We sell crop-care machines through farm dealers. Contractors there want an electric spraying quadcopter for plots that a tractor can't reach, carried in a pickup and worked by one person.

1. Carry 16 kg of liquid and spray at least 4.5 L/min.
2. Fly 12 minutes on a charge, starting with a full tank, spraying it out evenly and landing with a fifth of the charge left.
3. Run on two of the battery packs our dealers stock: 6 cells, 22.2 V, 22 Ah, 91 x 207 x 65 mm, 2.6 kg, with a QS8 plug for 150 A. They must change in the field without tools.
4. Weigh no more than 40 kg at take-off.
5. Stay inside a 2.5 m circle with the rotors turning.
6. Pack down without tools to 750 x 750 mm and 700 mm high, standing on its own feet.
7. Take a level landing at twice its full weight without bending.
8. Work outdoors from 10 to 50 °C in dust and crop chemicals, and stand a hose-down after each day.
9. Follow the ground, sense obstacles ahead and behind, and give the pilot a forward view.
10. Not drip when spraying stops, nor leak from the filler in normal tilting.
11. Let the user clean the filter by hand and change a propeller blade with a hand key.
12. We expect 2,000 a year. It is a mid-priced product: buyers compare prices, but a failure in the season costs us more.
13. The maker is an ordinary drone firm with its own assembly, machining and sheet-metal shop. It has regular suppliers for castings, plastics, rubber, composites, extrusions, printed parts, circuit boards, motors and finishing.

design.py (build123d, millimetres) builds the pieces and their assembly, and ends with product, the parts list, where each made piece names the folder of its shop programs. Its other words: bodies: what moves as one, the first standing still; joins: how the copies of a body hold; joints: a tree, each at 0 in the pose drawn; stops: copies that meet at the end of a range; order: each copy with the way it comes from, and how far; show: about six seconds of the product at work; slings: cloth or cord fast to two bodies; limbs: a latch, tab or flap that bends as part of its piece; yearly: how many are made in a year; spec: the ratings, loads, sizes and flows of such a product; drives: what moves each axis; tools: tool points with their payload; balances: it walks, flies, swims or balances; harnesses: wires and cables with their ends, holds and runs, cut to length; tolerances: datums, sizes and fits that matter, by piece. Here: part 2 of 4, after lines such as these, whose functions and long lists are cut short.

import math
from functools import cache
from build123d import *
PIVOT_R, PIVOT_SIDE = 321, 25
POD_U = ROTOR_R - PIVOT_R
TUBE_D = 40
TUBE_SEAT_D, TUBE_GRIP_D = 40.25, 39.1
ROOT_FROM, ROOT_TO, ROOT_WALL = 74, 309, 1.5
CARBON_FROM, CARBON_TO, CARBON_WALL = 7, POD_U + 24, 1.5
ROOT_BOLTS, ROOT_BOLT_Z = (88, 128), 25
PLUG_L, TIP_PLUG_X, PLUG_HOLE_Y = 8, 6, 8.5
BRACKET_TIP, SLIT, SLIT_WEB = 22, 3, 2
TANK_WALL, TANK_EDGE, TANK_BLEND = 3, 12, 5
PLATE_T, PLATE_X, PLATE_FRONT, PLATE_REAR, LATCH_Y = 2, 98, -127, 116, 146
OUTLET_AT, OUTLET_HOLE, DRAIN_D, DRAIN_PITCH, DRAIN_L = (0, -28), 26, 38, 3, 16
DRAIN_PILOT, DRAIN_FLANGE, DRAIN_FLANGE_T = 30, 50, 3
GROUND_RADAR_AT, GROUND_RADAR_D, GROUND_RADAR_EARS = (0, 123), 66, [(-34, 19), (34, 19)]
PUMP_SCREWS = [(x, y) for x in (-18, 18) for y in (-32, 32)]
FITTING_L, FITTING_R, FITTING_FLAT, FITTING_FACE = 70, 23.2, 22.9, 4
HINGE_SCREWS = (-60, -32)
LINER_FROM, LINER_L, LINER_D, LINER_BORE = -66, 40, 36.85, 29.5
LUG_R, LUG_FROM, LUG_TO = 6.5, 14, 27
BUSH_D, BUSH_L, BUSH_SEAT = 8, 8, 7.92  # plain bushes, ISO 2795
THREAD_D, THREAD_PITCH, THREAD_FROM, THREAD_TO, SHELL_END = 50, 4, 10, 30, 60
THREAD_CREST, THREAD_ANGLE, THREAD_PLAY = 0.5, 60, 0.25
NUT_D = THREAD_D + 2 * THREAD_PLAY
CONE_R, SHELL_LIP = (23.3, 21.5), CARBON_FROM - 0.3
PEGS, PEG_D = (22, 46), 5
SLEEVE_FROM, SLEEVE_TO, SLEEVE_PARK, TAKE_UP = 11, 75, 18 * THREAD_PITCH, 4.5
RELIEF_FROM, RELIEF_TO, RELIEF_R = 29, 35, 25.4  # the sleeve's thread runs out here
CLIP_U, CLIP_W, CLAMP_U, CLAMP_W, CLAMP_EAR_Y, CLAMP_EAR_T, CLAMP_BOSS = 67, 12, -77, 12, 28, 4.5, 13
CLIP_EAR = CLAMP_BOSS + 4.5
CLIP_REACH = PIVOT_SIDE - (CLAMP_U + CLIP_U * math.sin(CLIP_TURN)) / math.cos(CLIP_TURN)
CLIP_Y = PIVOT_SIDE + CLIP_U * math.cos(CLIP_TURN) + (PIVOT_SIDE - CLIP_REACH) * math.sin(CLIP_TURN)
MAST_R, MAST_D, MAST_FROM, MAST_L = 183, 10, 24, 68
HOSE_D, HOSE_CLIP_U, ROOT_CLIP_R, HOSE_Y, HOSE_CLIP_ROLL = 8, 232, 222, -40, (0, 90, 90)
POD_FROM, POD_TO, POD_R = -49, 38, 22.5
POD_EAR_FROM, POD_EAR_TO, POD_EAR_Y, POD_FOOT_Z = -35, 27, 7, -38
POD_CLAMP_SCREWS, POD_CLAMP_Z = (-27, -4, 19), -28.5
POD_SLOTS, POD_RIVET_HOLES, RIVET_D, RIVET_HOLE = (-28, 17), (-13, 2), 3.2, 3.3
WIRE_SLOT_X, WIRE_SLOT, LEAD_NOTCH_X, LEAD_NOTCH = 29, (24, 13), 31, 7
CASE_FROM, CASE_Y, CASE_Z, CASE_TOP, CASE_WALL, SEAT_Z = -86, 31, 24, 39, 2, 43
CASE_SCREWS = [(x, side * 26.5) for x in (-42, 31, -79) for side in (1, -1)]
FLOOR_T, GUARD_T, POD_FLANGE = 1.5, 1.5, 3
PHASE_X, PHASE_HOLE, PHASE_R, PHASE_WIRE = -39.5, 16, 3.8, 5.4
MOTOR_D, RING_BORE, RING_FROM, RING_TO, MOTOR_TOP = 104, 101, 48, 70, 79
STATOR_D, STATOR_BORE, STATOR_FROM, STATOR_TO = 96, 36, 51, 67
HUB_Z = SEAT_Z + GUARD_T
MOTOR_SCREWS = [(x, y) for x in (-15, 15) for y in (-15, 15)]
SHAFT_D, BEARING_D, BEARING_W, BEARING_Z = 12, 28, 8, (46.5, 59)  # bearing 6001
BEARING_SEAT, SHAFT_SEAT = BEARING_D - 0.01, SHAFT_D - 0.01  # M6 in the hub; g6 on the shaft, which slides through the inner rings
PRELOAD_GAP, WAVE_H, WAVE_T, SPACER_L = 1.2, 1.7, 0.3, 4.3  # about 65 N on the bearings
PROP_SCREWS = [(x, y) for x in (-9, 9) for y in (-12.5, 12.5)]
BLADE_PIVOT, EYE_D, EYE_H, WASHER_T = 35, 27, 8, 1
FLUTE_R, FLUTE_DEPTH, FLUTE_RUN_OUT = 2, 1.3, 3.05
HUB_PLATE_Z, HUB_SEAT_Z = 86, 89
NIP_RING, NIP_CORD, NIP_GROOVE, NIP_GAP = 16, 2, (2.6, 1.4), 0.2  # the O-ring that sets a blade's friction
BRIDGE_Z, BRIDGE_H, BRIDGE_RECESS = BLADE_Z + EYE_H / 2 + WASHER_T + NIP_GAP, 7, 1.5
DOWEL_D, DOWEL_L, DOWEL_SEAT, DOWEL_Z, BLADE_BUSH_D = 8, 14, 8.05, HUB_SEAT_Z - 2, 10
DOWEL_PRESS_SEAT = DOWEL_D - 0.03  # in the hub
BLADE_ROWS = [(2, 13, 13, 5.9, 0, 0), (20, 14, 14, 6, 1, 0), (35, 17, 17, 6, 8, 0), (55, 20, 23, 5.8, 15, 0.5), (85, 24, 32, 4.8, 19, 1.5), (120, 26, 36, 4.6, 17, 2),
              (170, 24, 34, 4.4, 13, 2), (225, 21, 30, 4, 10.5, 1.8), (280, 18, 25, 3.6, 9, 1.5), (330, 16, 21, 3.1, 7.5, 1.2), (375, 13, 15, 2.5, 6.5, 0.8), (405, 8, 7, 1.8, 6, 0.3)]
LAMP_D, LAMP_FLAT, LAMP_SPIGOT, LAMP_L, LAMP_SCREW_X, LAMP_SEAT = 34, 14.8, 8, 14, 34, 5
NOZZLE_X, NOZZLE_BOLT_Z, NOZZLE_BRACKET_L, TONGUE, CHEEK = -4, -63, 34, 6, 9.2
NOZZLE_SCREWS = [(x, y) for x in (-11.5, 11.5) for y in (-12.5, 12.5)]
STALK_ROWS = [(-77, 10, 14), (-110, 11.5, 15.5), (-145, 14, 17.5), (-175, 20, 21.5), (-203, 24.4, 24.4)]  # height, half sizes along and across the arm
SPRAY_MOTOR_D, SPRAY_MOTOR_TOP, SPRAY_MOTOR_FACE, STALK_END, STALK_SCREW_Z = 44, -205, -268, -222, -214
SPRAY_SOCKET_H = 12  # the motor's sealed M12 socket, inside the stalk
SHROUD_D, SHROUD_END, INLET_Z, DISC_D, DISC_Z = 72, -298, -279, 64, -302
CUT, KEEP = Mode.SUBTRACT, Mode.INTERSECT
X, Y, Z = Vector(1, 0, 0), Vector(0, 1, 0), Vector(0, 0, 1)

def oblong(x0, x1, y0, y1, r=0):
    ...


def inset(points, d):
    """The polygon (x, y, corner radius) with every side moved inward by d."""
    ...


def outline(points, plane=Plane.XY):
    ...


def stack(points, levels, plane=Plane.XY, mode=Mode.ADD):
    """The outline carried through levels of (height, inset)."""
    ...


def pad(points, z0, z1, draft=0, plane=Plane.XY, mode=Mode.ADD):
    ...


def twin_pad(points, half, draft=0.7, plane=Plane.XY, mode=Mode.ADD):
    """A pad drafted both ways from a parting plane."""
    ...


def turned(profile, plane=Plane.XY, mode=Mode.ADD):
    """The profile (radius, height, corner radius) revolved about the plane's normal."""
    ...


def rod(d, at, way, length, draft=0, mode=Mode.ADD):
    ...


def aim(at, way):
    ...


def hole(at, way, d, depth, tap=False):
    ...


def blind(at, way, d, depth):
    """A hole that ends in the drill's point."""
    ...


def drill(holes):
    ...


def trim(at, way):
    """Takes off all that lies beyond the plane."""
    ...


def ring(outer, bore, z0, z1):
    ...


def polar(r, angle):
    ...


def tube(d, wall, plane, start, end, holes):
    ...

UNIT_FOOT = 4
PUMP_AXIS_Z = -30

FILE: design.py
@cache
def make_pump():
    with BuildPart() as p:
        pad(oblong(-24, 24, -38, 38, 4), -UNIT_FOOT, 0)
        pad(oblong(-24, 24, -20, 20, 4), -20, -UNIT_FOOT)
        rod(46, (-52, 0, PUMP_AXIS_Z), X, 70)
        pad(oblong(-25, 25, PUMP_AXIS_Z - 24, PUMP_AXIS_Z + 24, 9), 12, 50, plane=Plane.YZ)
        rod(18, (50, 14, PUMP_AXIS_Z), X, 14)
        rod(14, (14, -22, PUMP_AXIS_Z - 14), -X, 74)
        rod(38, (-48, 0, PUMP_AXIS_Z), X, 76, mode=CUT)
        rod(8.1, (-52, 0, PUMP_AXIS_Z), X, 87, mode=CUT)
        drill([hole((x, y, 0), -Z, 3.4, UNIT_FOOT) for x, y in PUMP_SCREWS])
    return p.part


@cache
def make_pump_rotor():  # with the eccentric that works the diaphragm
    with BuildPart() as p:
        rod(8, (-50.9, 0, 0), X, 85.8)
        rod(36, (-46, 0, 0), X, 40)
        rod(22, (14, 0, 1.5), X, 10)
    return p.part


METER_Z = -16


@cache
def make_flow_meter():
    with BuildPart() as p:
        pad(oblong(-8, 8, -23, 23, 4), -UNIT_FOOT, 0)
        pad(oblong(-16, 16, -13, 13, 6), -28, 0)
        rod(14, (-28, 0, METER_Z), X, 56)
        drill([hole((0, y, 0), -Z, 3.4, UNIT_FOOT) for y in (-18, 18)] + [hole((28, 0, METER_Z), -X, HOSE_D, 12)])
    return p.part


@cache
def make_hose_tee():
    with BuildPart() as p:
        rod(HOSE_D, (16, 0, METER_Z), X, 16)
        rod(14, (30, 0, METER_Z), X, 32)
        rod(13, (42, 0, METER_Z), -Z, 20)
    return p.part


@cache
def make_ground_radar():
    (left, y), (right, _) = GROUND_RADAR_EARS
    with BuildPart() as p:
        pad(oblong(left - 5, right + 5, y - 5, y + 5, 4), -UNIT_FOOT, 0)
        turned([(0, 0), (GROUND_RADAR_D / 2, 0), (GROUND_RADAR_D / 2, -20, 3), (0, -20)])
        drill([hole((*ear, 0), -Z, 3.4, UNIT_FOOT) for ear in GROUND_RADAR_EARS])
    return p.part


SPOUT_Z = PUMP_AXIS_Z - PLATE_T
STRAINER_RIM, OUTLET_FLOOR, OUTLET_TOP = 2.4, -DRAIN_L - 2, -5


@cache
def make_drain_neck():  # spun into the tank's floor, flush with its inside
    bore, pilot, r = OUTLET_HOLE / 2, DRAIN_PILOT / 2 - 0.1, DRAIN_D / 2
    with BuildPart() as p:
        turned([(bore, -DRAIN_L), (r, -DRAIN_L, 0.5), (r, -DRAIN_FLANGE_T), (DRAIN_FLANGE / 2, -DRAIN_FLANGE_T), (DRAIN_FLANGE / 2, 0), (pilot, 0), (pilot, TANK_WALL), (bore, TANK_WALL)])
    return p.part


@cache
def make_tank_outlet():  # unscrews by hand to drain the tank and free the strainer
    r = DRAIN_D / 2
    with BuildPart() as p:
        turned([(0, OUTLET_FLOOR), (r, OUTLET_FLOOR), (r, OUTLET_TOP), (r + 3, OUTLET_TOP), (r + 3, OUTLET_FLOOR - 3, 1), (10, OUTLET_FLOOR - 3), (10, SPOUT_Z - 10, 4), (0, SPOUT_Z - 10)])
        for angle in range(15, 360, 30):
            rod(3, (*polar(r + 3, angle), OUTLET_TOP), -Z, OUTLET_TOP - OUTLET_FLOOR)
        rod(18, (0, 0, SPOUT_Z), X, 28)
        rod(10, (0, 0, OUTLET_FLOOR), -Z, OUTLET_FLOOR + 5 - SPOUT_Z, mode=CUT)
        rod(8, (0, 0, SPOUT_Z), X, 28, mode=CUT)
    return p.part


@cache
def make_strainer():  # the mesh in its windows is left out
    r = OUTLET_HOLE / 2 - 1
    with BuildPart() as p:
        turned([(r - 1.5, 0), (r, 0), (r - 1, 50, 3), (0, 50), (0, 48), (r - 2.5, 48)])
        for angle in (0, 60, 120):
            for z in (3, 26):
                pad(oblong(-r - 1, r + 1, -3.8, 3.8), z, z + 20, plane=Plane.XY.rotated((0, 0, angle)), mode=CUT)
    return p.part


@cache
def make_strainer_seal():
    return ring(DRAIN_D - 3, OUTLET_HOLE - 2, 0, STRAINER_RIM)


@cache
def make_p_clip():
    with BuildPart() as p:
        pad(oblong(-6, 12, -5, 5, 1), 0, PLATE_T)
        rod(HOSE_D + 3, (12, -5, 5.6), Y, 10)
        drill([hole((12, -5, 5.6), Y, HOSE_D, 10), hole((0, 0, 0), Z, 4.5, PLATE_T)])
    return p.part


# Arms, the tubes and hinge halves along +X
HINGE_SCREW_WAYS = (Z, Y, -Y)
ROOT_HOLES = ([hole((x, 0, TUBE_D / 2), -Z, 4.2, TUBE_D + 2) for x in ROOT_BOLTS]
              + [hole(X * (PIVOT_R + u) + way * (TUBE_D / 2), -way, 3.4, 5) for u in HINGE_SCREWS for way in HINGE_SCREW_WAYS])
LINER_HOLES = [hole(Z * (u - LINER_FROM) + way * (LINER_D / 2), -way, 3, 6, True) for u in HINGE_SCREWS for way in (Y, X, -X)]


@cache
def make_root_liner():  # gives the hinge screws their thread
    r, bore = LINER_D / 2, LINER_BORE / 2
    with BuildPart() as p:
        turned([(bore + 1.5, 0), (r - 0.5, 0), (r, 0.5), (r, LINER_L - 0.5), (r - 0.5, LINER_L), (bore + 1.5, LINER_L), (bore, LINER_L - 2.5), (bore, 2.5)])
        drill(LINER_HOLES)
    return p.part


@cache
def make_root_tube():
    return tube(TUBE_D, ROOT_WALL, Plane.YZ, ROOT_FROM, ROOT_TO, ROOT_HOLES)


@cache
def make_arm_tube():
    """Peg and rivet holes are drilled in one jig, which sets the rotor axis parallel to the hinge."""
    rivets = [hole((POD_U + x, TUBE_D / 2, 0), -Y, RIVET_HOLE, TUBE_D) for x in POD_RIVET_HOLES]
    return tube(TUBE_D, CARBON_WALL, Plane.YZ, CARBON_FROM, CARBON_TO, [hole((u, TUBE_D / 2, 0), -Y, PEG_D + 0.1, 4) for u in PEGS] + rivets)


@cache
def make_root_collar():
    bore = TUBE_GRIP_D / 2
    with BuildPart() as p:
        turned([(bore + 0.6, 0), (26, 0), (25.5, 13, 1), (23, 14), (22.5, 17), (bore, 17), (bore, 0.6)])
    return p.part


@cache
def make_tube_grommet():  # slit, so that it goes round the laid leads
    with BuildPart() as p:
        rod(TUBE_D - 2 * CARBON_WALL + 0.2, (0, 0, 0), Z, PLUG_L)
        rod(9.8, (PLUG_HOLE_Y, 0, 0), Z, PLUG_L, mode=CUT)
        pad(oblong(PLUG_HOLE_Y, TUBE_D, -0.1, 0.1), 0, PLUG_L, mode=CUT)
    return p.part


@cache
def threaded_shell():
    """The threaded and coned barrel of which each hinge half carries one side."""
    crest, root = THREAD_D / 2, CONE_R[0]
    foot = root - 0.3
    half = THREAD_CREST / 2 + (crest - foot) * math.tan(math.radians(THREAD_ANGLE / 2))
    with BuildPart() as turn:
        with BuildLine() as path:
            Helix(THREAD_PITCH, THREAD_PITCH, crest)
        sweep(outline([(foot, -half), (crest, -THREAD_CREST / 2), (crest, THREAD_CREST / 2), (foot, half)], Plane.XZ), path.line, is_frenet=True)
    with BuildPart() as ridge:
        add([Pos(0, 0, u) * turn.part for u in range(THREAD_FROM - THREAD_PITCH, THREAD_TO + 1, THREAD_PITCH)])
        turned([(root - 1, THREAD_FROM - 0.5), (crest + 1, THREAD_FROM + 1.5), (crest + 1, THREAD_TO - 1.5), (root - 1, THREAD_TO + 0.5)], mode=KEEP)
    with BuildPart() as p:
        turned([(TUBE_D / 2 + 0.05, SHELL_LIP), (18, SHELL_LIP), (18, 0), (root, 0), (root, THREAD_TO + 2), (CONE_R[1], SHELL_END - 0.4), (TUBE_D / 2 + 0.05, SHELL_END)], Plane.YZ)
        add(Plane.YZ.location * ridge.part)
    return p.part


ROOT_HINGE_HOLES = ([blind((-FITTING_L - 1, 0, 0), X, TUBE_SEAT_D, FITTING_L + 1 + ROOT_TO - PIVOT_R), hole((0, PIVOT_SIDE, LUG_TO), -Z, 5.5, 2 * LUG_TO)]
                    + [hole(X * u + way * 24, -way, 3.4, 7) for u in HINGE_SCREWS for way in HINGE_SCREW_WAYS])
EAR_Y, EAR_U, EAR_SCREW_Z = -29.5, -0.5, 14


@cache
def root_hinge_moulding():
    fan = [(-24, 3, 2), (FITTING_FACE - 0.2, 3), (FITTING_FACE - 0.2, PIVOT_SIDE), (-3.5, PIVOT_SIDE + 4.6), (-24, 15, 3)]
    with BuildPart() as shell:
        add(threaded_shell())
        trim((0, -0.5, 0), Y)
    with BuildPart() as pockets:
        pad(inset(fan, 2), LUG_TO, LUG_FROM + 2.5, 1)
        rod(2 * LUG_R - 0.6, (0, PIVOT_SIDE, LUG_TO), -Z, LUG_TO, -1, CUT)
        for angle in (214, 246):
            pad(oblong(0, 40, -0.8, 0.8), LUG_TO, 0, -1, Plane(Pos(0, PIVOT_SIDE) * Rot(0, 0, angle)), CUT)
        rod(2 * FITTING_R - 0.6, (-30, 0, 0), X, 40, mode=CUT)
    with BuildPart() as p:
        turned([(0, -FITTING_L), (22, -FITTING_L), (FITTING_R + 0.8, 0.3 - FITTING_L), (FITTING_R + 0.8, 3 - FITTING_L), (FITTING_R, 4 - FITTING_L),
                (FITTING_R, FITTING_FACE - 0.4), (18, FITTING_FACE), (0, FITTING_FACE)], Plane.YZ)
        drill([hole(X * u + way * FITTING_FLAT, way, 8, 3) for u in HINGE_SCREWS for way in HINGE_SCREW_WAYS])
        rod(12, (sum(HINGE_SCREWS) / 2, 0, FITTING_R + 0.8), -Z, 3, -5)
        twin_pad(fan, LUG_TO)
        turned([(0, -LUG_TO), (LUG_R - 0.3, -LUG_TO), (LUG_R, 0), (LUG_R - 0.3, LUG_TO), (0, LUG_TO)], Plane((0, PIVOT_SIDE, 0)))
        twin_pad(oblong(EAR_U - 4, EAR_U + 4, EAR_Y, -12, 1), EAR_SCREW_Z + 4)
        add(shell.part)
        add([pockets.part, pockets.part.mirror(Plane.XY)], mode=CUT)
        add(hinge_bore(), mode=CUT)
        pad(oblong(-7.5, 9, -LUG_FROM, LUG_FROM), -10, -34, -0.6, Plane.XZ, CUT)
        add(lug_relief(), mode=CUT)
        for z in (-5, 5):
            pad(oblong(EAR_U - 2.2, EAR_U + 2.2, z - 4, z + 4), -EAR_Y, FITTING_R - 0.6, 1, Plane.XZ, CUT)
        drill([hole((EAR_U, EAR_Y, z), Y, 2.4, 11.5) for z in (-EAR_SCREW_Z, EAR_SCREW_Z)])
        drill([hole((0, PIVOT_SIDE, side * LUG_TO), -side * Z, BUSH_SEAT, BUSH_L) for side in (1, -1)])
    return p.part


def hinge_bore():
    with BuildPart() as p:
        rod(TUBE_D - 0.1, (-FITTING_L, 0, 0), X, FITTING_L + SHELL_LIP, 0.6)
        rod(TUBE_D + 1.2, (-FITTING_L, 0, 0), X, 2, 30)
    return p.part


def lug_relief():
    with BuildPart() as p:
        pad(oblong(-26, -7, -LUG_FROM, LUG_FROM), -10, -34, -0.6, Plane.XZ)
        rod(2 * FITTING_R, (-30, 0, 0), X, 40, mode=CUT)
    return p.part


@cache
def make_root_hinge():
    with BuildPart() as p:
        add(root_hinge_moulding())
        drill(ROOT_HINGE_HOLES)
    return p.part


KNUCKLE = LUG_FROM - 0.1
ARM_HINGE_HOLES = [hole((0, PIVOT_SIDE, KNUCKLE), -Z, 5.1, 2 * KNUCKLE + 2)]


@cache
def arm_hinge_moulding():
    with BuildPart() as p:
        add(threaded_shell())
        trim((CARBON_FROM, 0, 0), -X)
        turned([(18, FITTING_FACE + 0.3), (CONE_R[0], FITTING_FACE + 0.7), (CONE_R[0], CARBON_FROM), (TUBE_D / 2 - 0.3, CARBON_FROM), (18, CARBON_FROM - 0.2)], Plane.YZ)
        trim((0, 0.5, 0), -Y)
        turned([(0, -KNUCKLE), (5.2, -KNUCKLE), (5.4, 0), (5.2, KNUCKLE), (0, KNUCKLE)], Plane((0, PIVOT_SIDE, 0)))
        twin_pad([(0, 20), (4.6, 18.2), (CARBON_FROM - 0.1, 18.2), (CARBON_FROM - 0.1, 23), (3, 26)], KNUCKLE)
        for u in PEGS:
            rod(PEG_D, (u, TUBE_D / 2 + 1, 0), -Y, 1 + CARBON_WALL)
        turned([(0, -KNUCKLE), (2.45, -KNUCKLE), (2.25, 0), (2.45, KNUCKLE), (0, KNUCKLE)], Plane((0, PIVOT_SIDE, 0)), CUT)
    return p.part


@cache
def make_arm_hinge():
    with BuildPart() as p:
        add(arm_hinge_moulding())
        drill(ARM_HINGE_HOLES)
    return p.part


def on_cone(u):
    return CONE_R[0] + 0.02 - (CONE_R[0] - CONE_R[1]) * (u - THREAD_TO - 2) / (SHELL_END - THREAD_TO - 2.4), u


@cache
def lock_sleeve_moulding():
    r = THREAD_D / 2
    with BuildPart() as rib:
        loft([outline(oblong(27, 29.4, -1.1, 1.1), Plane.XY.offset(SLEEVE_FROM)), outline(oblong(25.5, 28.4, -0.6, 0.6), Plane.XY.offset(50))])
    with BuildPart() as p:
        turned([(r + 0.8, SLEEVE_FROM), (28.2, SLEEVE_FROM), (27.1, 50.5), (24.6, 65), (24.5, 69), (24, 69.5), (23.9, SLEEVE_TO, 1), (TUBE_D / 2 + 0.3, SLEEVE_TO), (TUBE_D / 2 + 0.45, SHELL_END + TAKE_UP + 2),
                on_cone(SHELL_END + TAKE_UP), on_cone(RELIEF_TO), (CONE_R[0] + THREAD_PLAY, RELIEF_FROM), (CONE_R[0] + THREAD_PLAY + 0.2, SLEEVE_FROM + 2)])
        add([Rot(0, 0, 90 * group + 9 * k) * rib.part for group in range(4) for k in range(-3, 5)])
    return p.part


@cache
def make_lock_sleeve():
    with BuildPart() as p:
        add(lock_sleeve_moulding())
        rod(2 * RELIEF_R, (0, 0, RELIEF_FROM), Z, RELIEF_TO - RELIEF_FROM, mode=CUT)
        rod(NUT_D, (0, 0, SLEEVE_FROM), Z, RELIEF_FROM - SLEEVE_FROM, mode=CUT)
    return p.part


def slit_collar(width):
    """A band round an arm tube, slit between two ears toward -Y."""
    with BuildSketch(Plane.YZ) as band:
        Circle(TUBE_D / 2 + 3)
        add(outline(oblong(-CLAMP_EAR_Y - 5, 0, -CLAMP_EAR_T, CLAMP_EAR_T, 1)))
        Circle(TUBE_D / 2, mode=CUT)
        add(outline(oblong(-40, 0, -1, 1)), mode=CUT)
    extrude(band.sketch, width / 2, both=True)


EAR_HOLES = [hole((0, -CLAMP_EAR_Y, CLAMP_EAR_T), -Z, 3.4, 2 * CLAMP_EAR_T + 2)]
CLIP_CLAMP_HOLES = EAR_HOLES + [hole((0, CLIP_Y, CLAMP_BOSS), -Z, 3.4, 2 * CLAMP_BOSS + 2)]


@cache
def clip_clamp_moulding():
    with BuildPart() as p:
        slit_collar(CLAMP_W)
        pad(oblong(-1.6, 1.6, 15, CLIP_Y), 0.5 - CLAMP_BOSS, CLAMP_BOSS - 0.5)
        for z in (0.5 - CLAMP_BOSS, -1.2, CLAMP_BOSS - 2.9):
            pad([(-5.5, 15), (5.5, 15), (2.2, CLIP_Y), (-2.2, CLIP_Y)], z, z + 2.4)
        rod(5.8, (0, CLIP_Y, -CLAMP_BOSS), Z, 2 * CLAMP_BOSS)
        for z in (-CLAMP_BOSS, -1.5, CLAMP_BOSS - 3):
            rod(9.6, (0, CLIP_Y, z), Z, 3)
        rod(TUBE_D, (-CLAMP_W, 0, 0), X, 2 * CLAMP_W, mode=CUT)
    return p.part


@cache
def make_clip_clamp():
    with BuildPart() as p:
        add(clip_clamp_moulding())
        drill(CLIP_CLAMP_HOLES)
    return p.part


CLIP_HOLES = [hole((0, 0, CLIP_EAR), -Z, 3.4, 2 * CLIP_EAR + 2)]
CLIP_MOUTH, JAW_T, JAW_TAPER, JAW_ROOT, JAW_FLEX = 33, 7, 2, CLIP_REACH - 20, 7


@cache
def stow_clip_moulding():
    """The jaws let go at about 220 N: twice the pull of the folded arm when the aircraft lies on its side, or 40 N by hand at the pod."""
    c, lip, back = CLIP_REACH, CLIP_MOUTH / 2, TUBE_D / 2 + JAW_T
    heel, crown = (Vector(c - JAW_TAPER, 0) + Vector(polar(back, angle)) for angle in (128, 65))
    neck = [(-5, CLIP_EAR, 1), (15, CLIP_EAR, 10), (34, 12, 18), (heel.X, heel.Y, 0)]
    tip = [(c + 4, lip, 0), (c + 13, lip, 3), (c + 20, lip + 5, 1), (c + 18, lip + 8, 1), (c + 14, lip + 5.5, 3), (crown.X, crown.Y, 0)]
    with BuildPart() as p:
        with BuildSketch(Plane.XZ):
            with Locations((c - JAW_TAPER, 0)):
                Circle(back)
            add(outline(oblong(crown.X, c + 30, -30, 30)), mode=CUT)
            add(outline([(x, -z, r) for x, z, r in neck] + neck[::-1]))
            add([outline(tip), outline([(x, -z, r) for x, z, r in tip[::-1]])])
            with Locations((c, 0)):
                Circle(TUBE_D / 2, mode=CUT)
            add(outline(oblong(-6, 7, -CLAMP_BOSS, CLAMP_BOSS)), mode=CUT)
        extrude(amount=CLIP_W / 2, both=True)
        for side in (1, -1):
            with BuildSketch(Plane.XZ.offset(side * CLIP_W / 2)):
                with Locations((26, 0)):
                    with GridLocations(9, 8.2, 4, 3):
                        RectangleRounded(7, 6.2, 1)
                for up in (1, -1):
                    SlotCenterPoint((13.5, up * 14.2), (18, up * 13.9), 2)
                    SlotCenterPoint((41, up * 14.2), (39.5, up * 13.8), 2)
                    SlotCenterPoint((45.2, up * 7), (44.9, up * 4.5), 1.8)
                with Locations((c - JAW_TAPER / 2, 0)):
                    for first in (62, 220):
                        with PolarLocations((TUBE_D + JAW_T) / 2, 4, first, 78, endpoint=True):
                            SlotOverall(9, 2, rotation=90)
            extrude(amount=-side * (CLIP_W / 2 - 1.5), mode=CUT)
            trim((c + 12, side * CLIP_W / 2, 0), polar(1, side * 64))  # the sleeve swings past the tips
    return p.part


@cache
def make_stow_clip():
    with BuildPart() as p:
        add(stow_clip_moulding())
        drill(CLIP_HOLES)
    return p.part


MAST_SOCKET_END, PUCK_OUTLET, PUCK_OUTLET_Z = 50, 37, 4.5


@cache
def mast_foot_moulding():
    r = MAST_D / 2
    with BuildPart() as p:
        slit_collar(16)
        rod(15.2, (0, 20.5, 0), Y, MAST_SOCKET_END - 20.5, 0.6)
        turned([(0, MAST_FROM), (r + 0.03, MAST_FROM), (r + 0.03, MAST_FROM + 8), (r + 0.25, MAST_SOCKET_END), (0, MAST_SOCKET_END)], Plane.ZX, CUT)
    return p.part


@cache
def make_mast_foot():
    with BuildPart() as p:
        add(mast_foot_moulding())
        drill(EAR_HOLES)
    return p.part


@cache
def make_mast():
    return tube(MAST_D, 1, Plane.XY, 0, MAST_L, [])


@cache
def make_gps_puck():
    with BuildPart() as p:
        turned([(0, 0), (MAST_D / 2 + 0.03, 0), (MAST_D / 2 + 0.03, -8), (8, -8), (10, -2), (27, -1, 3), (31.5, 5, 4), (27, 12, 5), (21, 13), (21, 12.4), (20, 12.4), (20, 13.2), (0, 14)])
        turned([(0, 26), (4, 26), (3.4, PUCK_OUTLET, 1), (0, PUCK_OUTLET)], Plane(aim((0, 0, PUCK_OUTLET_Z), -Y)))
    return p.part


@cache
def make_hose_clip():
    with BuildPart() as p:
        with BuildSketch():
            Circle(TUBE_D / 2 + 2.5)
            with Locations((HOSE_Y, 0)):
                Circle(HOSE_D / 2 + 2.5)
            add(outline(oblong(HOSE_Y, 0, -1.8, 1.8)))
            Circle(TUBE_GRIP_D / 2, mode=CUT)
            with Locations((HOSE_Y, 0)):
                Circle(HOSE_D / 2, mode=CUT)
        extrude(amount=5, both=True)
    return p.part


# Pods
POD_TOP_HOLES = [hole((x, y, POD_R), -Z, 3.4, POD_FLANGE + 2) for x, y in CASE_SCREWS[:4]]
POD_HOLES = (POD_TOP_HOLES + [hole((x, -POD_EAR_Y, POD_CLAMP_Z), Y, 4.5, POD_EAR_Y) for x in POD_CLAMP_SCREWS]
             + [hole((x, POD_EAR_Y, POD_CLAMP_Z), -Y, 4, POD_EAR_Y + 1, True) for x in POD_CLAMP_SCREWS]
             + [hole((x, side * POD_R, 0), -side * Y, d, 5) for side in (1, -1) for x, d in ((POD_RIVET_HOLES[0], RIVET_HOLE), (POD_RIVET_HOLES[1], RIVET_HOLE), (LAMP_SCREW_X, 2.4))]
             + [hole((NOZZLE_X + x, y, POD_FOOT_Z), Z, 3, 6, True) for x, y in NOZZLE_SCREWS])
POD_SLOT = (16, 6.5)


@cache
def pod_clamp_section():
    with BuildSketch() as s:
        Circle(POD_R - 0.05)
        add(outline(oblong(-CASE_Y + 0.5, CASE_Y - 0.5, POD_R - POD_FLANGE, POD_R, 1)))
        add(outline(oblong(-15, 15, 10, POD_R - 1)))
        add(outline(oblong(-POD_EAR_Y, POD_EAR_Y, POD_FOOT_Z + 1, 0)))
        add(outline(oblong(-16.5, 16.5, POD_FOOT_Z, POD_FOOT_Z + 4, 1)))
        Circle(TUBE_D / 2, mode=CUT)
        add(outline(oblong(-SLIT / 2, SLIT / 2, POD_FOOT_Z + SLIT_WEB, 0, 0.5)), mode=CUT)
    return s.sketch


@cache
def make_pod_clamp():
    with BuildPart() as p:
        extrude(Plane.YZ.offset(POD_FROM) * pod_clamp_section(), POD_TO - POD_FROM)
        pad(oblong(POD_FROM, POD_TO, -SLIT / 2, SLIT / 2), POD_FOOT_Z, 0, mode=CUT)
        for x0, x1 in ((POD_FROM, POD_EAR_FROM), (POD_EAR_TO, POD_TO)):
            pad(oblong(x0, x1, -20, 20), POD_FOOT_Z, -POD_R - 0.5, mode=CUT)
        with BuildSketch(Plane.XZ):
            with Locations([(x, 0) for x in POD_SLOTS]):
                SlotOverall(*POD_SLOT, rotation=90)
        extrude(amount=POD_R, both=True, mode=CUT)
        with BuildSketch(Plane((WIRE_SLOT_X, 0, 0))):
            SlotOverall(*WIRE_SLOT, rotation=90)
        extrude(amount=POD_R, mode=CUT)
        with BuildSketch():
            SlotCenterPoint((POD_TO, 0), (LEAD_NOTCH_X, 0), LEAD_NOTCH)
        extrude(amount=POD_FOOT_Z, mode=CUT)
        drill(POD_HOLES)
    return p.part


@cache
def make_pod_rivet():  # ISO 15983, as set
    r, grip = RIVET_D / 2, POD_R - TUBE_D / 2 + CARBON_WALL
    with BuildPart() as p:
        turned([(0.95, 0.9), (0.95, -grip - 2.4), (r, -grip - 2.4), (r + 0.7, -grip - 1.2), (r + 0.6, -grip - 0.2), (r, -grip - 0.03), (r, 0), (2 * r, 0), (2 * r, 0.25), (r + 0.3, 0.85)])
    return p.part


CASE_PLAN = oblong(CASE_FROM, POD_TO, -CASE_Y, CASE_Y, 7)


@cache
def make_case_floor():
    with BuildPart() as p:
        pad(CASE_PLAN, 0, FLOOR_T)
        drill([hole((x, y, 0), Z, 3.4, FLOOR_T) for x, y in CASE_SCREWS])
        with BuildSketch(Plane((WIRE_SLOT_X, 0, 0))):
            SlotOverall(*WIRE_SLOT, rotation=90)
        extrude(amount=FLOOR_T, mode=CUT)
    return p.part


CASE_HOLES = [hole((x, y, CASE_Z), Z, 3, 7.5, True) for x, y in CASE_SCREWS]


CASE_HUMP, HUMP_BOSS = oblong(CASE_FROM + 4, -56, -21, 21, 4), (-68, 23.5)

@cache
def case_room():
    with BuildPart() as room:
        pad(inset(CASE_PLAN, CASE_WALL), CASE_Z, CASE_TOP - CASE_WALL, 3)
        pad(inset(CASE_HUMP, CASE_WALL), CASE_TOP - 3, CASE_TOP + 7, 10)
        rod(53, (0, 0, CASE_TOP - 3), Z, SEAT_Z - CASE_TOP, 5)
        for x, y in CASE_SCREWS:
            pad(oblong(x - (12 if x < CASE_FROM + 10 else 3.4), x + (12 if x > POD_TO - 10 else 3.4), *sorted((y - math.copysign(3.2, y), y * 1.4)), 3), CASE_Z, CASE_TOP, -2, mode=CUT)
    return room.part


@cache
def case_casting():
    with BuildPart() as p:
        stack(CASE_PLAN, [(CASE_Z, 0), (CASE_Z + 2.5, 0.08), (CASE_Z + 2.8, 0.4), (CASE_TOP - 3.3, 0.65), (CASE_TOP - 3, 1), (CASE_TOP - 0.8, 1.1), (CASE_TOP, 1.9)])
        pad(CASE_HUMP, CASE_TOP - 1, CASE_TOP + 9, 10)
        rod(58, (0, 0, CASE_TOP - 1), Z, SEAT_Z - CASE_TOP + 1, 5)
        for side in (1, -1):
            rod(9, (HUMP_BOSS[0], side * HUMP_BOSS[1], CASE_TOP - 1), Z, 7, 4)
            rod(4.4, (HUMP_BOSS[0], side * HUMP_BOSS[1], CASE_TOP + 6), -Z, 5, 4, CUT)
        add(case_room(), mode=CUT)
        drill([hole((x, y, SEAT_Z), -Z, 4.5, 4) for x, y in MOTOR_SCREWS])
        rod(24, (0, 0, SEAT_Z), -Z, 4, 3, CUT)
        rod(PHASE_HOLE, (PHASE_X, 0, CASE_TOP), -Z, 3, 3, CUT)
    return p.part


@cache
def make_esc_case():
    with BuildPart() as p:
        add(case_casting())
        drill(CASE_HOLES)
        drill([hole(h["at"], Z, 2.5, 9.5) for h in CASE_HOLES])
    return p.part


ESC_END, ESC_H, PHASE_TAB_Z = 0, CASE_TOP - CASE_WALL - CASE_Z, 5
PHASE_POCKET = oblong(PHASE_X - 10, PHASE_X + 10, -10, 10, 3)
PHASES = [Pos(PHASE_X, 0) * Rot(0, 0, angle) * Pos(PHASE_R, 0) for angle in (60, 180, 300)]


@cache
def make_esc():
    with BuildPart() as p:
        pad(oblong(-78, ESC_END, -20, 20, 3), 1, ESC_H - 3)
        pad(oblong(-77.5, -22, -19.5, 19.5, 3), 1, ESC_H)
        for y in (-7, 7):
            rod(12.5, (-69, y, ESC_H), Z, 8)
        pad(PHASE_POCKET, 0, ESC_H, mode=CUT)
        for at in PHASES:
            pad(oblong(1, 9.5, -2, 2), PHASE_TAB_Z - 1, PHASE_TAB_Z, plane=Plane(at))
    return p.part


@cache
def make_phase_potting():  # poured round the soldered phase leads, against the bush
    with BuildPart() as p:
        pad(PHASE_POCKET, 1, ESC_H)
        add(make_esc(), mode=CUT)
        drill([hole(at.position + Z * PHASE_TAB_Z, Z, PHASE_WIRE, ESC_H) for at in PHASES])
    return p.part


@cache
def make_phase_bush():
    r = PHASE_HOLE / 2
    with BuildPart() as p:
        turned([(0, -CASE_WALL), (r + 0.3, -CASE_WALL), (r + 0.4, 0), (r + 1.4, 0), (r + 1.4, 1.5, 0.5), (0, 1.5)], Plane((PHASE_X, 0, 0)))
        drill([hole(at.position - Z * CASE_WALL, Z, PHASE_WIRE, 4) for at in PHASES])
    return p.part


@cache
def make_motor_guard():
    with BuildPart() as p:
        with BuildSketch():
            Circle(50)
            Circle(11, mode=CUT)
            with PolarLocations(-PHASE_X, 12):
                Circle(7.5, mode=CUT)
            with Locations(MOTOR_SCREWS):
                Circle(2.25, mode=CUT)
        extrude(amount=GUARD_T)
    return p.part


HUB_FLANGE_D, HUB_LAND_D = 52, 25
STATOR_HUB_HOLES = [hole((x, y, HUB_Z), Z, 4, STATOR_FROM - HUB_Z, True) for x, y in MOTOR_SCREWS]


@cache
def make_stator_hub():
    seat, land, r = BEARING_SEAT / 2, HUB_LAND_D / 2, STATOR_BORE / 2 - 0.02
    low, high = BEARING_Z[0] + BEARING_W, BEARING_Z[1]
    with BuildPart() as p:
        turned([(seat + 0.5, HUB_Z), (HUB_FLANGE_D / 2, HUB_Z), (HUB_FLANGE_D / 2, STATOR_FROM), (r, STATOR_FROM), (r, STATOR_TO - 0.5), (r - 0.5, STATOR_TO), (seat + 0.5, STATOR_TO),
                (seat, STATOR_TO - 0.5), (seat, high), (land, high), (land, low), (seat, low), (seat, HUB_Z + 0.5)])
        drill(STATOR_HUB_HOLES)
    return p.part


@cache
def make_stator():  # 36 wound teeth
    with BuildPart() as p:
        with BuildSketch(Plane.XY.offset(STATOR_FROM)):
            Circle(STATOR_D / 2)
            with PolarLocations(STATOR_D / 2 - 5, 36, 5):
                Rectangle(14, 1.4, mode=CUT)
            with PolarLocations(26.5, 8, 22.5):
                Circle(4, mode=CUT)
        extrude(amount=STATOR_TO - STATOR_FROM)
        with BuildSketch(Plane.XY.offset(STATOR_FROM - 3)):
            with PolarLocations(39.5, 36):
                Rectangle(11, 4.4)
        extrude(amount=STATOR_TO - STATOR_FROM + 6)
        turned([(0, STATOR_FROM), (STATOR_BORE / 2 + 0.6, STATOR_FROM), (STATOR_BORE / 2, STATOR_FROM + 0.6), (STATOR_BORE / 2, STATOR_TO), (0, STATOR_TO)], mode=CUT)
    return p.part


@cache
def make_magnet_ring():  # 40 poles
    with BuildPart() as p:
        with BuildSketch(Plane.XY.offset(STATOR_FROM)):
            Circle(RING_BORE / 2 - 0.03)
            Circle(STATOR_D / 2 + 0.4, mode=CUT)
            with PolarLocations(STATOR_D / 2, 40):
                Rectangle(3.4, 1.2, mode=CUT)
        extrude(amount=STATOR_TO - STATOR_FROM)
    return p.part


@cache
def make_rotor_ring():
    r = RING_BORE / 2
    with BuildPart() as p:
        turned([(r, RING_FROM), (MOTOR_D / 2, RING_FROM), (MOTOR_D / 2, RING_TO), (r + 0.3, RING_TO), (r, RING_TO - 0.3)])
    return p.part


ROTOR_PLATE_Z, ROTOR_BOSS_Z, SKIRT_Z, NOSE_D, NOSE_Z = 76, 72, 67.3, 16.5, STATOR_TO + PRELOAD_GAP
REGISTER_D = RING_BORE + 0.08
VENTS, VENT_Z, VENT_H, VENT_CUTTER, VENT_CUTTER_R = 18, 71.8, 4, 14, 54.3
ROTOR_TOP_HOLES = [hole((x, y, MOTOR_TOP), -Z, 4, MOTOR_TOP - ROTOR_BOSS_Z, True) for x, y in PROP_SCREWS]


@cache
def rotor_top_casting():
    r = MOTOR_D / 2
    with BuildPart() as vane:
        pad(oblong(19, r - 2.5, -1.1, 1.1), ROTOR_PLATE_Z, ROTOR_BOSS_Z + 0.5, 3)  # fan blade
    with BuildPart() as p:
        turned([(5.2, SKIRT_Z), (NOSE_D / 2, SKIRT_Z), (NOSE_D / 2 + 0.3, ROTOR_BOSS_Z), (20, ROTOR_BOSS_Z), (21, ROTOR_PLATE_Z), (r - 3.7, ROTOR_PLATE_Z), (r - 3.3, SKIRT_Z), (r - 0.25, SKIRT_Z),
                (r, ROTOR_PLATE_Z), (r - 0.1, MOTOR_TOP - 1), (r - 1.5, MOTOR_TOP), (5.7, MOTOR_TOP)])
        add([Rot(0, 0, 360 * (k + 0.5) / VENTS) * vane.part for k in range(VENTS)])
    return p.part


@cache
def make_rotor_top():
    """Its skirt is pressed into the rotor ring all round, with retaining compound."""
    r = REGISTER_D / 2
    with BuildPart() as p:
        add(rotor_top_casting())
        turned([(r - 0.3, SKIRT_Z), (r + 3, SKIRT_Z), (r + 3, RING_TO), (r, RING_TO), (r, SKIRT_Z + 0.3)], mode=CUT)
        rod(NOSE_D + 2, (0, 0, NOSE_Z), -Z, 2, mode=CUT)
        with BuildSketch(Plane.XY.offset(VENT_Z)):
            with PolarLocations(VENT_CUTTER_R, VENTS):
                Circle(VENT_CUTTER / 2)
        extrude(amount=VENT_H, mode=CUT)
        drill(ROTOR_TOP_HOLES + [hole((0, 0, MOTOR_TOP), -Z, SHAFT_D, 14)])
    return p.part


CIRCLIP_Z, CIRCLIP_T, GROOVE_D = BEARING_Z[0] - 1, 1, 11.5  # DIN 471 for a 12 shaft
SHAFT_END, SHAFT_HEAD_D, SHAFT_HEAD_H, SHAFT_PRESS = 42.5, 16, 3, 0.03
SHAFT_PROFILE = [(0, SHAFT_END), (SHAFT_D / 2 - 0.5, SHAFT_END), (SHAFT_SEAT / 2, SHAFT_END + 0.5), (SHAFT_SEAT / 2, NOSE_Z), ((SHAFT_D + SHAFT_PRESS) / 2, NOSE_Z + 0.5),
                 ((SHAFT_D + SHAFT_PRESS) / 2, MOTOR_TOP), (SHAFT_HEAD_D / 2 - 0.03, MOTOR_TOP), (SHAFT_HEAD_D / 2 - 0.03, MOTOR_TOP + SHAFT_HEAD_H), (0, MOTOR_TOP + SHAFT_HEAD_H)]


@cache
def make_motor_shaft():
    with BuildPart() as p:
        turned(SHAFT_PROFILE)
        for z in (CIRCLIP_Z, MOTOR_TOP - 1.1):
            add(ring(SHAFT_D + 1, GROOVE_D, z, z + 1.1), mode=CUT)
    return p.part


@cache
def make_circlip():
    with BuildPart() as p:
        add(ring(16, GROOVE_D, 0, CIRCLIP_T))
        pad(oblong(0, 10, -1, 1), 0, CIRCLIP_T, mode=CUT)
    return p.part


@cache
def make_wave_washer():  # three waves, at their free height
    with BuildPart() as p:
        for crest in range(0, 360, 120):
            levels = [(a, (WAVE_H - WAVE_T) / 2 * math.cos(math.radians(3 * a))) for a in range(crest, crest + 121, 15)]
            loft([outline(oblong(SHAFT_D / 2 + 0.15, NOSE_D / 2, z - WAVE_T / 2, z + WAVE_T / 2), Plane.XZ.rotated((0, 0, a))) for a, z in levels])
    return p.part


@cache
def make_bearing_inner():
    return ring(17.1, SHAFT_D, 0, BEARING_W)


@cache
def make_bearing_spacer():  # shorter than the hub's land, so that the preload goes through the balls; it backs the upper inner ring as the shaft goes in
    return ring(16, SHAFT_D + 0.1, 0, SPACER_L)


@cache
def make_bearing_outer():
    with BuildPart() as p:
        turned([(8.6, 0.3), (11.5, 0.3), (11.5, 0), (BEARING_D / 2, 0, 0.4), (BEARING_D / 2, BEARING_W, 0.4), (11.5, BEARING_W), (11.5, BEARING_W - 0.3), (8.6, BEARING_W - 0.3)])
    return p.part


HUB_PARTING = 80
PIVOTS = (-BLADE_PIVOT, BLADE_PIVOT)
PROP_HUB_HOLES = ([hole((x, 0, HUB_SEAT_Z), -Z, 6, 11, True) for x in PIVOTS] + [hole((x, 0, HUB_SEAT_Z), -Z, DOWEL_PRESS_SEAT, HUB_SEAT_Z - DOWEL_Z) for x in PIVOTS]
                  + [hole((0, 0, HUB_PLATE_Z), -Z, SHAFT_HEAD_D, 9)])


@cache
def prop_hub_casting():
    with BuildPart() as p:
        pad(oblong(-BLADE_PIVOT, BLADE_PIVOT, -12, 12), HUB_PARTING, HUB_PLATE_Z, 3)
        stack(oblong(-15, 15, -18.5, 18.5, 6), [(MOTOR_TOP, 0.1), (HUB_PARTING, 0), (HUB_PLATE_Z, 0.35)])
        for x in PIVOTS:
            rod(EYE_D, (x, 0, HUB_PARTING), Z, HUB_SEAT_Z - HUB_PARTING, 3)
            rod(14, (x, 0, HUB_PARTING), -Z, HUB_PARTING - MOTOR_TOP - 0.3, 10)
            rod(4.5, (x, 0, HUB_SEAT_Z), -Z, HUB_SEAT_Z - HUB_PARTING - 1, 2, CUT)
        rod(SHAFT_HEAD_D - 0.6, (0, 0, MOTOR_TOP), Z, 8, 3, CUT)
        for x, y in PROP_SCREWS:
            rod(4.8, (x, y, MOTOR_TOP), Z, HUB_PLATE_Z - MOTOR_TOP, 1.5, CUT)
    return p.part


@cache
def make_prop_hub():
    with BuildPart() as p:
        add(prop_hub_casting())
        drill(PROP_HUB_HOLES)
    return p.part


BRIDGE_SOCKET = DOWEL_Z + DOWEL_L - BRIDGE_Z


@cache
def prop_bridge_casting():
    drop, spigot, (wide, deep) = HUB_PLATE_Z + 0.8 - BRIDGE_Z, NIP_RING / 2 + 0.2, NIP_GROOVE
    with BuildPart() as p:
        stack(oblong(-BLADE_PIVOT, BLADE_PIVOT, -9.5, 9.5), [(0, 0), (3, 0.2), (4.5, 0.8)])
        for x in PIVOTS:
            turned([(0, 0), (EYE_D / 2, 0), (EYE_D / 2, 2.2), (EYE_D / 2 - 0.3, 3.3), (EYE_D / 2 - 1.6, 4.5), (0, 4.5)], Plane((x, 0, 0)))
        pad(oblong(-BLADE_PIVOT - 8.2, BLADE_PIVOT + 8.2, -8.2, 8.2, 8.1), 4.5, BRIDGE_H, 15)
        pad(oblong(-BLADE_PIVOT - 5.8, BLADE_PIVOT + 5.8, -5.8, 5.8, 5.7), BRIDGE_H, BRIDGE_H - BRIDGE_RECESS, 15, mode=CUT)
        pad(oblong(-17, 17, -7, 7, 2), 0, drop, 2)
        pad(oblong(-13.5, 13.5, -3.8, 3.8, 1.5), drop, 1, 3, mode=CUT)
        for x in PIVOTS:
            rod(6.3, (x, 0, 0), Z, BRIDGE_H, -1, CUT)
            turned([(spigot - 0.1, 0), (spigot + wide + 0.1, 0), (spigot + wide, deep), (spigot, deep)], Plane((x, 0, 0)), CUT)
    return p.part


@cache
def make_prop_bridge():
    with BuildPart() as p:
        add(prop_bridge_casting())
        drill([hole((x, 0, 0), Z, DOWEL_SEAT, BRIDGE_SOCKET) for x in PIVOTS])
    return p.part


def blade_line(row, share, face):
    """A point of a blade section, share of the chord behind the leading edge: on the back (1), the camber line (0) or the face (-1)."""
    station, lead, trail, thick, pitch, camber = row
    y = lead - share * (lead + trail)
    bias = share ** (1 if station < 30 else 0.7)
    half = 0.5 + (thick / 2 - 0.5) * (4 * bias * (1 - bias)) ** (0.25 if station < 30 else 0.5 if station < 50 else 0.8)
    return Vector(station, y, y * math.tan(math.radians(pitch)) + 4 * camber * share * (1 - share) + face * half)


CHORD_SHARES = (0, 0.08, 0.25, 0.5, 0.75, 0.92, 1)


def blade_section(row):
    back, face = ([blade_line(row, s, side) for s in CHORD_SHARES] for side in (1, -1))
    steps = list(range(len(CHORD_SHARES)))
    return Face(Wire([Edge.make_spline(back, parameters=steps), Edge.make_line(back[-1], face[-1]), Edge.make_spline(face[::-1], parameters=steps), Edge.make_line(face[0], back[0])]))


@cache
def make_blade_ccw():
    """Root and eye are solid: they carry 1.6 kN in a hover and 2.8 kN at the capped top speed."""
    r, face, flute = EYE_D / 2, EYE_H / 2, (EYE_D + BLADE_BUSH_D) / 4
    with BuildPart() as p:
        turned([(0, -face), (r - 0.1, -face), (r, -2), (r, 2), (r - 0.1, face), (0, face)], Plane.XY.rotated((0, 0, 180)))
        for side in (1, -1):
            pad(oblong(flute - 3, r + 1, -r, r), side * FLUTE_RUN_OUT, side * EYE_H, -30, mode=CUT)
        loft([blade_section(row) for row in BLADE_ROWS])
        with Locations([(0, 0, side * (face + FLUTE_R - FLUTE_DEPTH)) for side in (1, -1)]):  # a shallow flute in each face lets the eye cool without voids
            Torus(flute, FLUTE_R, rotation=(0, 0, 180), mode=CUT)
        rod(BLADE_BUSH_D, (0, 0, -face), Z, EYE_H, mode=CUT)
    return p.part


@cache
def make_blade_cw():
    with BuildPart() as p:
        mirror(make_blade_ccw(), Plane.XZ)
    return p.part


@cache
def make_blade_washer():
    return ring(25, DOWEL_D + 0.3, 0, WASHER_T)


@cache
def make_bush(d, outer):
    return ring(outer, d + 0.06, 0, BUSH_L)


@cache
def make_blade_dowel():  # the blade's journal, clamped between hub and bridge by the bolt at 5 N m
    r = DOWEL_D / 2
    with BuildPart() as p:
        turned([(3.1, 0), (r - 0.1, 0), (r, 0.3), (r, DOWEL_L - 0.3), (r - 0.1, DOWEL_L), (3.1, DOWEL_L)])
    return p.part


@cache
def make_friction_ring():
    with BuildPart() as p:
        Torus((NIP_RING + NIP_CORD) / 2, NIP_CORD / 2)
    return p.part


LAMP_CAP_HOLES = [hole((side * TUBE_D / 2, 0, LAMP_SCREW_X - POD_TO), -side * X, 1.9, 6) for side in (1, -1)]


@cache
def lamp_cap_moulding():
    r, bore = TUBE_D / 2 - 0.1, LAMP_D / 2 + 0.2
    with BuildPart() as p:
        turned([(bore + 0.2, -LAMP_SPIGOT), (r - 0.6, -LAMP_SPIGOT), (r - 0.1, 0.5 - LAMP_SPIGOT), (r, 0), (21.5, 0), (20.5, LAMP_SEAT), (18.5, LAMP_L, 7), (0, LAMP_L),
                (0, LAMP_L - 2.5), (bore - 1.3, LAMP_L - 2.5, 3), (bore - 0.8, LAMP_SEAT), (bore, LAMP_SEAT)])
        pad(oblong(-6, 6, -34, -19, 1), 0, 2, 2)
        for side in (1, -1):  # screw bosses
            pad(oblong(*sorted((side * (LAMP_FLAT + 0.5), side * (bore + 0.8))), -2.3, 2.3), -LAMP_SPIGOT, LAMP_L - 2.4, -0.6)
        for half, end in ((WIRE_SLOT[0] / 2, TUBE_D), (LEAD_NOTCH / 2 + 0.5, -TUBE_D)):  # ways for the leads
            pad(oblong(-half, half, *sorted((0, end))), -LAMP_SPIGOT, -1.5, 2, mode=CUT)
        for angle in (30, 60, 90, 120, 150, 210, 240, 300, 330):
            pad([(19, 0), (21.9, 0), (21, LAMP_SEAT), (19, LAMP_L + 0.4, 7), (8, LAMP_L + 0.4), (8, LAMP_L - 1), (15, LAMP_L - 1.5), (19, LAMP_SEAT)], -0.6, 0.6, plane=Plane.XZ.rotated((0, 0, angle)))
        for x in (-4.6, 4.6):
            pad(oblong(x - 1, x + 1, -33.5, -18.4), 0, 7, 2)
    return p.part


@cache
def make_lamp_cap():
    with BuildPart() as p:
        add(lamp_cap_moulding())
        drill(LAMP_CAP_HOLES)
    return p.part


@cache
def make_lamp_board():
    with BuildPart() as p:
        rod(LAMP_D, (0, 0, 0), Z, 1.6)
        for side in (1, -1):
            trim((side * LAMP_FLAT, 0, 0), side * X)
    return p.part


# Nozzles
NOZZLE_PLATE = 3.5
NOZZLE_BRACKET_HOLES = [hole((x, y, POD_FOOT_Z), -Z, 3.4, NOZZLE_PLATE + 2) for x, y in NOZZLE_SCREWS] + [hole((0, CHEEK, NOZZLE_BOLT_Z), -Y, 6.4, 2 * CHEEK + 3)]


@cache
def nozzle_bracket_section():
    under, end = POD_FOOT_Z - NOZZLE_PLATE, NOZZLE_BOLT_Z - 12
    half = [(TONGUE, under - 1, 1), (TONGUE, end, 0.5), (CHEEK, end, 2), (CHEEK, under, 0.5), (17, under, 1), (17, POD_FOOT_Z, 1)]
    return outline(half + [(-y, z, r) for y, z, r in half[::-1]])


@cache
def make_nozzle_bracket():
    with BuildPart() as p:
        extrude(Plane.YZ * nozzle_bracket_section(), NOZZLE_BRACKET_L / 2, both=True)
        drill(NOZZLE_BRACKET_HOLES)
    return p.part


STALK_SCREW_WAYS = [Vector(*polar(1, a)) for a in (-25, 25, 155, 205)]
STALK_SEAT = 24.82
STALK_HOLES = [hole(way * STALK_SEAT + Z * STALK_SCREW_Z, -way, 3.4, 5) for way in STALK_SCREW_WAYS]
STALK_CABLE_Z = -92


@cache
def stalk_form(wall):
    mouth = 25 - 1.15 * wall
    rows = [(z - (wall + 0.5 if wall and not k else 0), a - wall, b - wall) for k, (z, a, b) in enumerate(STALK_ROWS)]
    with BuildPart() as p:
        for z, a, b in rows + [(STALK_END, mouth, mouth)]:
            with BuildSketch(Plane.XY.offset(z)):
                Ellipse(b + 0.001, a, rotation=90)
        loft(ruled=True)
    return p.part


@cache
def stalk_moulding():
    fin = [(-8, -80), (-33, -88), (-37, -180), (-20, -200), (-8, -200)]
    with BuildPart() as channel:
        pad(fin, -8, 8, plane=Plane.YZ)
        pad(oblong(-6.8, 6.8, -220, -70), 5, 40, 0.7, Plane.XZ, KEEP)
        pad(oblong(-HOSE_D / 2 + 0.2, HOSE_D / 2 - 0.2, -220, -70), 5, 40, -0.6, Plane.XZ, CUT)
    with BuildPart() as room:
        add(stalk_form(2.3))
        for x in (-5, 5):  # ribs under the tongue
            pad(oblong(x - 0.9, x + 0.9, -20, 20), STALK_CABLE_Z, -76, -0.7, mode=CUT)
    with BuildPart() as p:
        add(stalk_form(0))
        add(channel.part)
        twin_pad([(-9, -78), (9, -78), (9, NOZZLE_BOLT_Z + 10, 8), (-9, NOZZLE_BOLT_Z + 10, 8)], TONGUE, 1, Plane.XZ)
        for side in (1, -1):
            for x in (-5, 0, 5):
                pad(oblong(x - 1, x + 1, -76, NOZZLE_BOLT_Z - 8.5, 0.5), side * TONGUE, side * 1.3, 2, Plane.XZ, CUT)
            turned([(5.4, side * (TONGUE + 1)), (7.2, side * (TONGUE + 1)), (7, side * 1.3), (5.6, side * 1.3)], Plane((0, 0, NOZZLE_BOLT_Z), z_dir=Y), CUT)
        add(room.part, mode=CUT)
        drill([hole((0, -TONGUE, NOZZLE_BOLT_Z), Y, 6.4, 2 * TONGUE)])
        pad(oblong(-3.5, 3.5, STALK_CABLE_Z - 10, STALK_CABLE_Z + 8, 3), -8, -20, -2, Plane.XZ, CUT)
    return p.part


@cache
def make_nozzle_stalk():
    with BuildPart() as p:
        add(stalk_moulding())
        drill(STALK_HOLES)
    return p.part


SHROUD_SCREW_X, SHROUD_ROOF = 12, 2.5


@cache
def make_spray_motor():
    r = SPRAY_MOTOR_D / 2
    with BuildPart() as p:
        turned([(0, SPRAY_MOTOR_TOP), (r, SPRAY_MOTOR_TOP, 1), (r, STALK_END), (r + 1.5, STALK_END), (r + 1.5, STALK_END - 14), (r, STALK_END - 16), (r, SPRAY_MOTOR_FACE), (0, SPRAY_MOTOR_FACE)])
        rod(15, (0, 0, SPRAY_MOTOR_TOP), Z, SPRAY_SOCKET_H)
        drill([hole((0, 0, SPRAY_MOTOR_FACE), Z, 6.06, 30)] + [hole(way * r + Z * STALK_SCREW_Z, -way, 3, 7) for way in STALK_SCREW_WAYS]
              + [hole((x, 0, SPRAY_MOTOR_FACE), Z, 3, 7) for x in (-SHROUD_SCREW_X, SHROUD_SCREW_X)])
    return p.part


DISC_T, DISC_HUB_H, SHAFT_FLAT = 2, 8, 2.5


@cache
def make_spray_shaft():
    with BuildPart() as p:
        rod(6, (0, 0, DISC_Z + DISC_T), Z, SPRAY_MOTOR_FACE + 29.9 - DISC_Z - DISC_T)
        pad(oblong(SHAFT_FLAT, 4, -4, 4), DISC_Z, DISC_Z + DISC_HUB_H, mode=CUT)
        rod(3, (0, 0, DISC_Z), Z, 10, mode=CUT)
    return p.part


INLET_Y, DUCT_Y, DUCT_END = -25, -13.5, DISC_Z + 4.5  # the duct leads the liquid down onto the disc
VALVE_D, VALVE_L = 8, 10
SHROUD_HOLES = [hole((0, INLET_Y, INLET_Z), Y, 6, DUCT_Y - INLET_Y, True), hole((0, DUCT_Y, DUCT_END), Z, VALVE_D, VALVE_L + 2, True)]


@cache
def shroud_room():
    r, top, rim = SPRAY_MOTOR_D / 2, SPRAY_MOTOR_FACE, SHROUD_D / 2
    with BuildPart() as p:
        turned([(0, top), (5, top), (5, top - SHROUD_ROOF), (r - 2.2, top - SHROUD_ROOF), (r - 1.2, top - 20.5, 6), (rim - 2.4, SHROUD_END + 1.2), (rim - 2.2, SHROUD_END), (0, SHROUD_END)])
        pad(oblong(-6.2, 6.2, INLET_Y + 2.5, DUCT_Y + 6.2, 3), DUCT_END, top - 1, -0.6, mode=CUT)
        rod(6.9, (0, DUCT_Y, DUCT_END), Z, top - SHROUD_ROOF - DUCT_END, 0.55)
        pad(oblong(-3.4, 3.4, INLET_Y + 2.2, DUCT_Y - 6.2, 1), DUCT_END, INLET_Z - 5, 0.7)
    return p.part


@cache
def shroud_moulding():
    r, top, rim = SPRAY_MOTOR_D / 2, SPRAY_MOTOR_FACE, SHROUD_D / 2
    with BuildPart() as p:
        turned([(0, top), (r, top), (r + 1, top - 19, 5), (rim, SHROUD_END + 3, 1), (rim + 0.1, SHROUD_END), (0, SHROUD_END)])
        pad(oblong(-5.5, 5.5, INLET_Y - 0.07, -18, 1), top - 22, top - 5, 0.7)
        add(shroud_room(), mode=CUT)
        pad(oblong(-3, 3, INLET_Y + 4, DUCT_Y - 5, 1), top, INLET_Z + 5, 1, mode=CUT)
        drill([hole((x, 0, top), -Z, 3.4, 3) for x in (-SHROUD_SCREW_X, SHROUD_SCREW_X)] + [hole((0, DUCT_Y, INLET_Z), -Y, 5, 14)])
    return p.part


@cache
def make_nozzle_shroud():
    with BuildPart() as p:
        add(shroud_moulding())
        drill(SHROUD_HOLES)
    return p.part


@cache
def make_drip_valve():  # its poppet and spring are left out
    r = VALVE_D / 2
    with BuildPart() as p:
        turned([(2, 0), (r, 0), (r, VALVE_L - 0.7), (r - 0.7, VALVE_L), (2, VALVE_L)])
        pad([polar(4.1 / math.sqrt(3), a) for a in range(0, 360, 60)], 0, 2.5, mode=CUT)
    return p.part


@cache
def make_spray_disc():
    with BuildPart() as vane:
        pad(oblong(21, DISC_D / 2 - 1, -0.6, 0.6), 2, 3.4, 3)
    with BuildPart() as p:
        turned([(0, 0), (DISC_D / 2, 0), (DISC_D / 2 - 0.2, 2), (6, 2, 1), (5.6, DISC_HUB_H), (0, DISC_HUB_H)])
        add([Rot(0, 0, 15 * k) * vane.part for k in range(24)])  # channels
        rod(3.4, (0, 0, 0), Z, DISC_T, mode=CUT)
        with BuildSketch(Plane.XY.offset(DISC_T)):
            Circle(3.04)
            add(outline(oblong(SHAFT_FLAT + 0.04, 4, -4, 4)), mode=CUT)
        extrude(amount=DISC_HUB_H, mode=CUT)
    return p.part


ELBOW_Y, ELBOW_TOP = -33, INLET_Z + 26


@cache
def make_nozzle_elbow():
    with BuildPart() as p:
        rod(6, (0, INLET_Y, INLET_Z), Y, 8)
        rod(9.5, (0, INLET_Y, INLET_Z), -Y, 8)
        turned([(0, -5), (5, -5, 3), (5, 10), (7, 12), (7, 22), (5.5, 22), (5.5, 24), (7, 24), (7, 26), (0, 26)], Plane((0, ELBOW_Y, INLET_Z)))
        rod(3.5, (0, INLET_Y + 8, INLET_Z), -Y, 16, mode=CUT)
        rod(5, (0, ELBOW_Y, ELBOW_TOP), -Z, 28, mode=CUT)
    return p.part


# Standard parts
@cache
def make_cap_screw(d, length):  # ISO 4762
    head, key = {3: (5.5, 2.5), 4: (7, 3), 5: (8.5, 4), 6: (10, 5)}[d]
    with BuildPart() as p:
        turned([(0, -length), (0.38 * d, -length), (d / 2, 0.12 * d - length), (d / 2, 0), (head / 2, 0), (head / 2, 0.9 * d), (0.45 * head, d), (0, d)])
        pad([polar(key / math.sqrt(3), a) for a in range(0, 360, 60)], 0.45 * d, d, mode=CUT)
    return p.part


@cache
def make_button_screw(d, length):  # ISO 7380
    head, key = {3: (5.7, 2), 4: (7.6, 2.5), 6: (10.5, 4)}[d]
    high = 0.55 * d
    with BuildPart() as p:
        turned([(0, -length), (0.38 * d, -length), (d / 2, 0.12 * d - length), (d / 2, 0), (head / 2, 0), (head / 2, 0.15 * high), (0.45 * head, 0.4 * high), (0.24 * head, high), (0, high)])
        pad([polar(key / math.sqrt(3), a) for a in range(0, 360, 60)], 0.3 * high, high, mode=CUT)
    return p.part


@cache
def make_tapping_screw(d, length):
    with BuildPart() as p:
        turned([(0, -length), (0.1 * d, -length), (d / 2, 0.8 * d - length), (d / 2, 0), (0.95 * d, 0), (0.95 * d, 0.48 * d), (0.62 * d, 0.83 * d), (0, 0.83 * d)])
        for w, h in ((0.45 * d, 0.1 * d), (0.1 * d, 0.45 * d)):
            pad(oblong(-w, w, -h, h), 0.4 * d, d, mode=CUT)
    return p.part


@cache
def make_lock_nut(d):  # ISO 10511
    flats, body, high = {3: (5.5, 2.4, 4), 4: (7, 3.2, 5), 5: (8, 4.7, 6.2), 6: (10, 5.2, 7)}[d]
    with BuildPart() as p:
        pad([polar(flats / math.sqrt(3), a) for a in range(0, 360, 60)], 0, body)
        rod(0.94 * flats, (0, 0, body), Z, high - body, 15)
        rod(d, (0, 0, 0), Z, high, mode=CUT)
    return p.part


@cache
def make_insert():
    return ring(4, 3, -5, 0)


WASHERS = {3: (7, 3.2, 0.5), 4: (9, 4.3, 0.8), 5: (10, 5.3, 1)}  # ISO 7089


@cache
def make_washer(d):
    return ring(*WASHERS[d][:2], 0, WASHERS[d][2])


CONICAL_T = 1.2


@cache
def make_conical_washer():  # DIN 6796, pressed flat
    return ring(11, 5.3, 0, CONICAL_T)


@cache
def make_stud():  # flush self-clinching stud M3 x 12
    with BuildPart() as p:
        turned([(0, 0), (1.5, 0), (1.5, 11.65), (1.15, 12), (0, 12)])
    return p.part


@cache
def make_wide_washer():  # ISO 7093
    return ring(18, 6.4, 0, 1.6)


# Where the copies stand
def each(frames, *places):
    return [frame * place for frame in frames for place in places]


def spot(frame, x=0, y=0, z=0):
    return [round(v, 3) for v in (frame * Pos(x, y, z)).position]


def heading(frame, way):
    return [round(v, 6) for v in (frame * Pos(Vector(way).normalized())).position - frame.position]


def on_washers(seats, d):
    return each(seats, Pos(0, 0, WASHERS[d][2]))
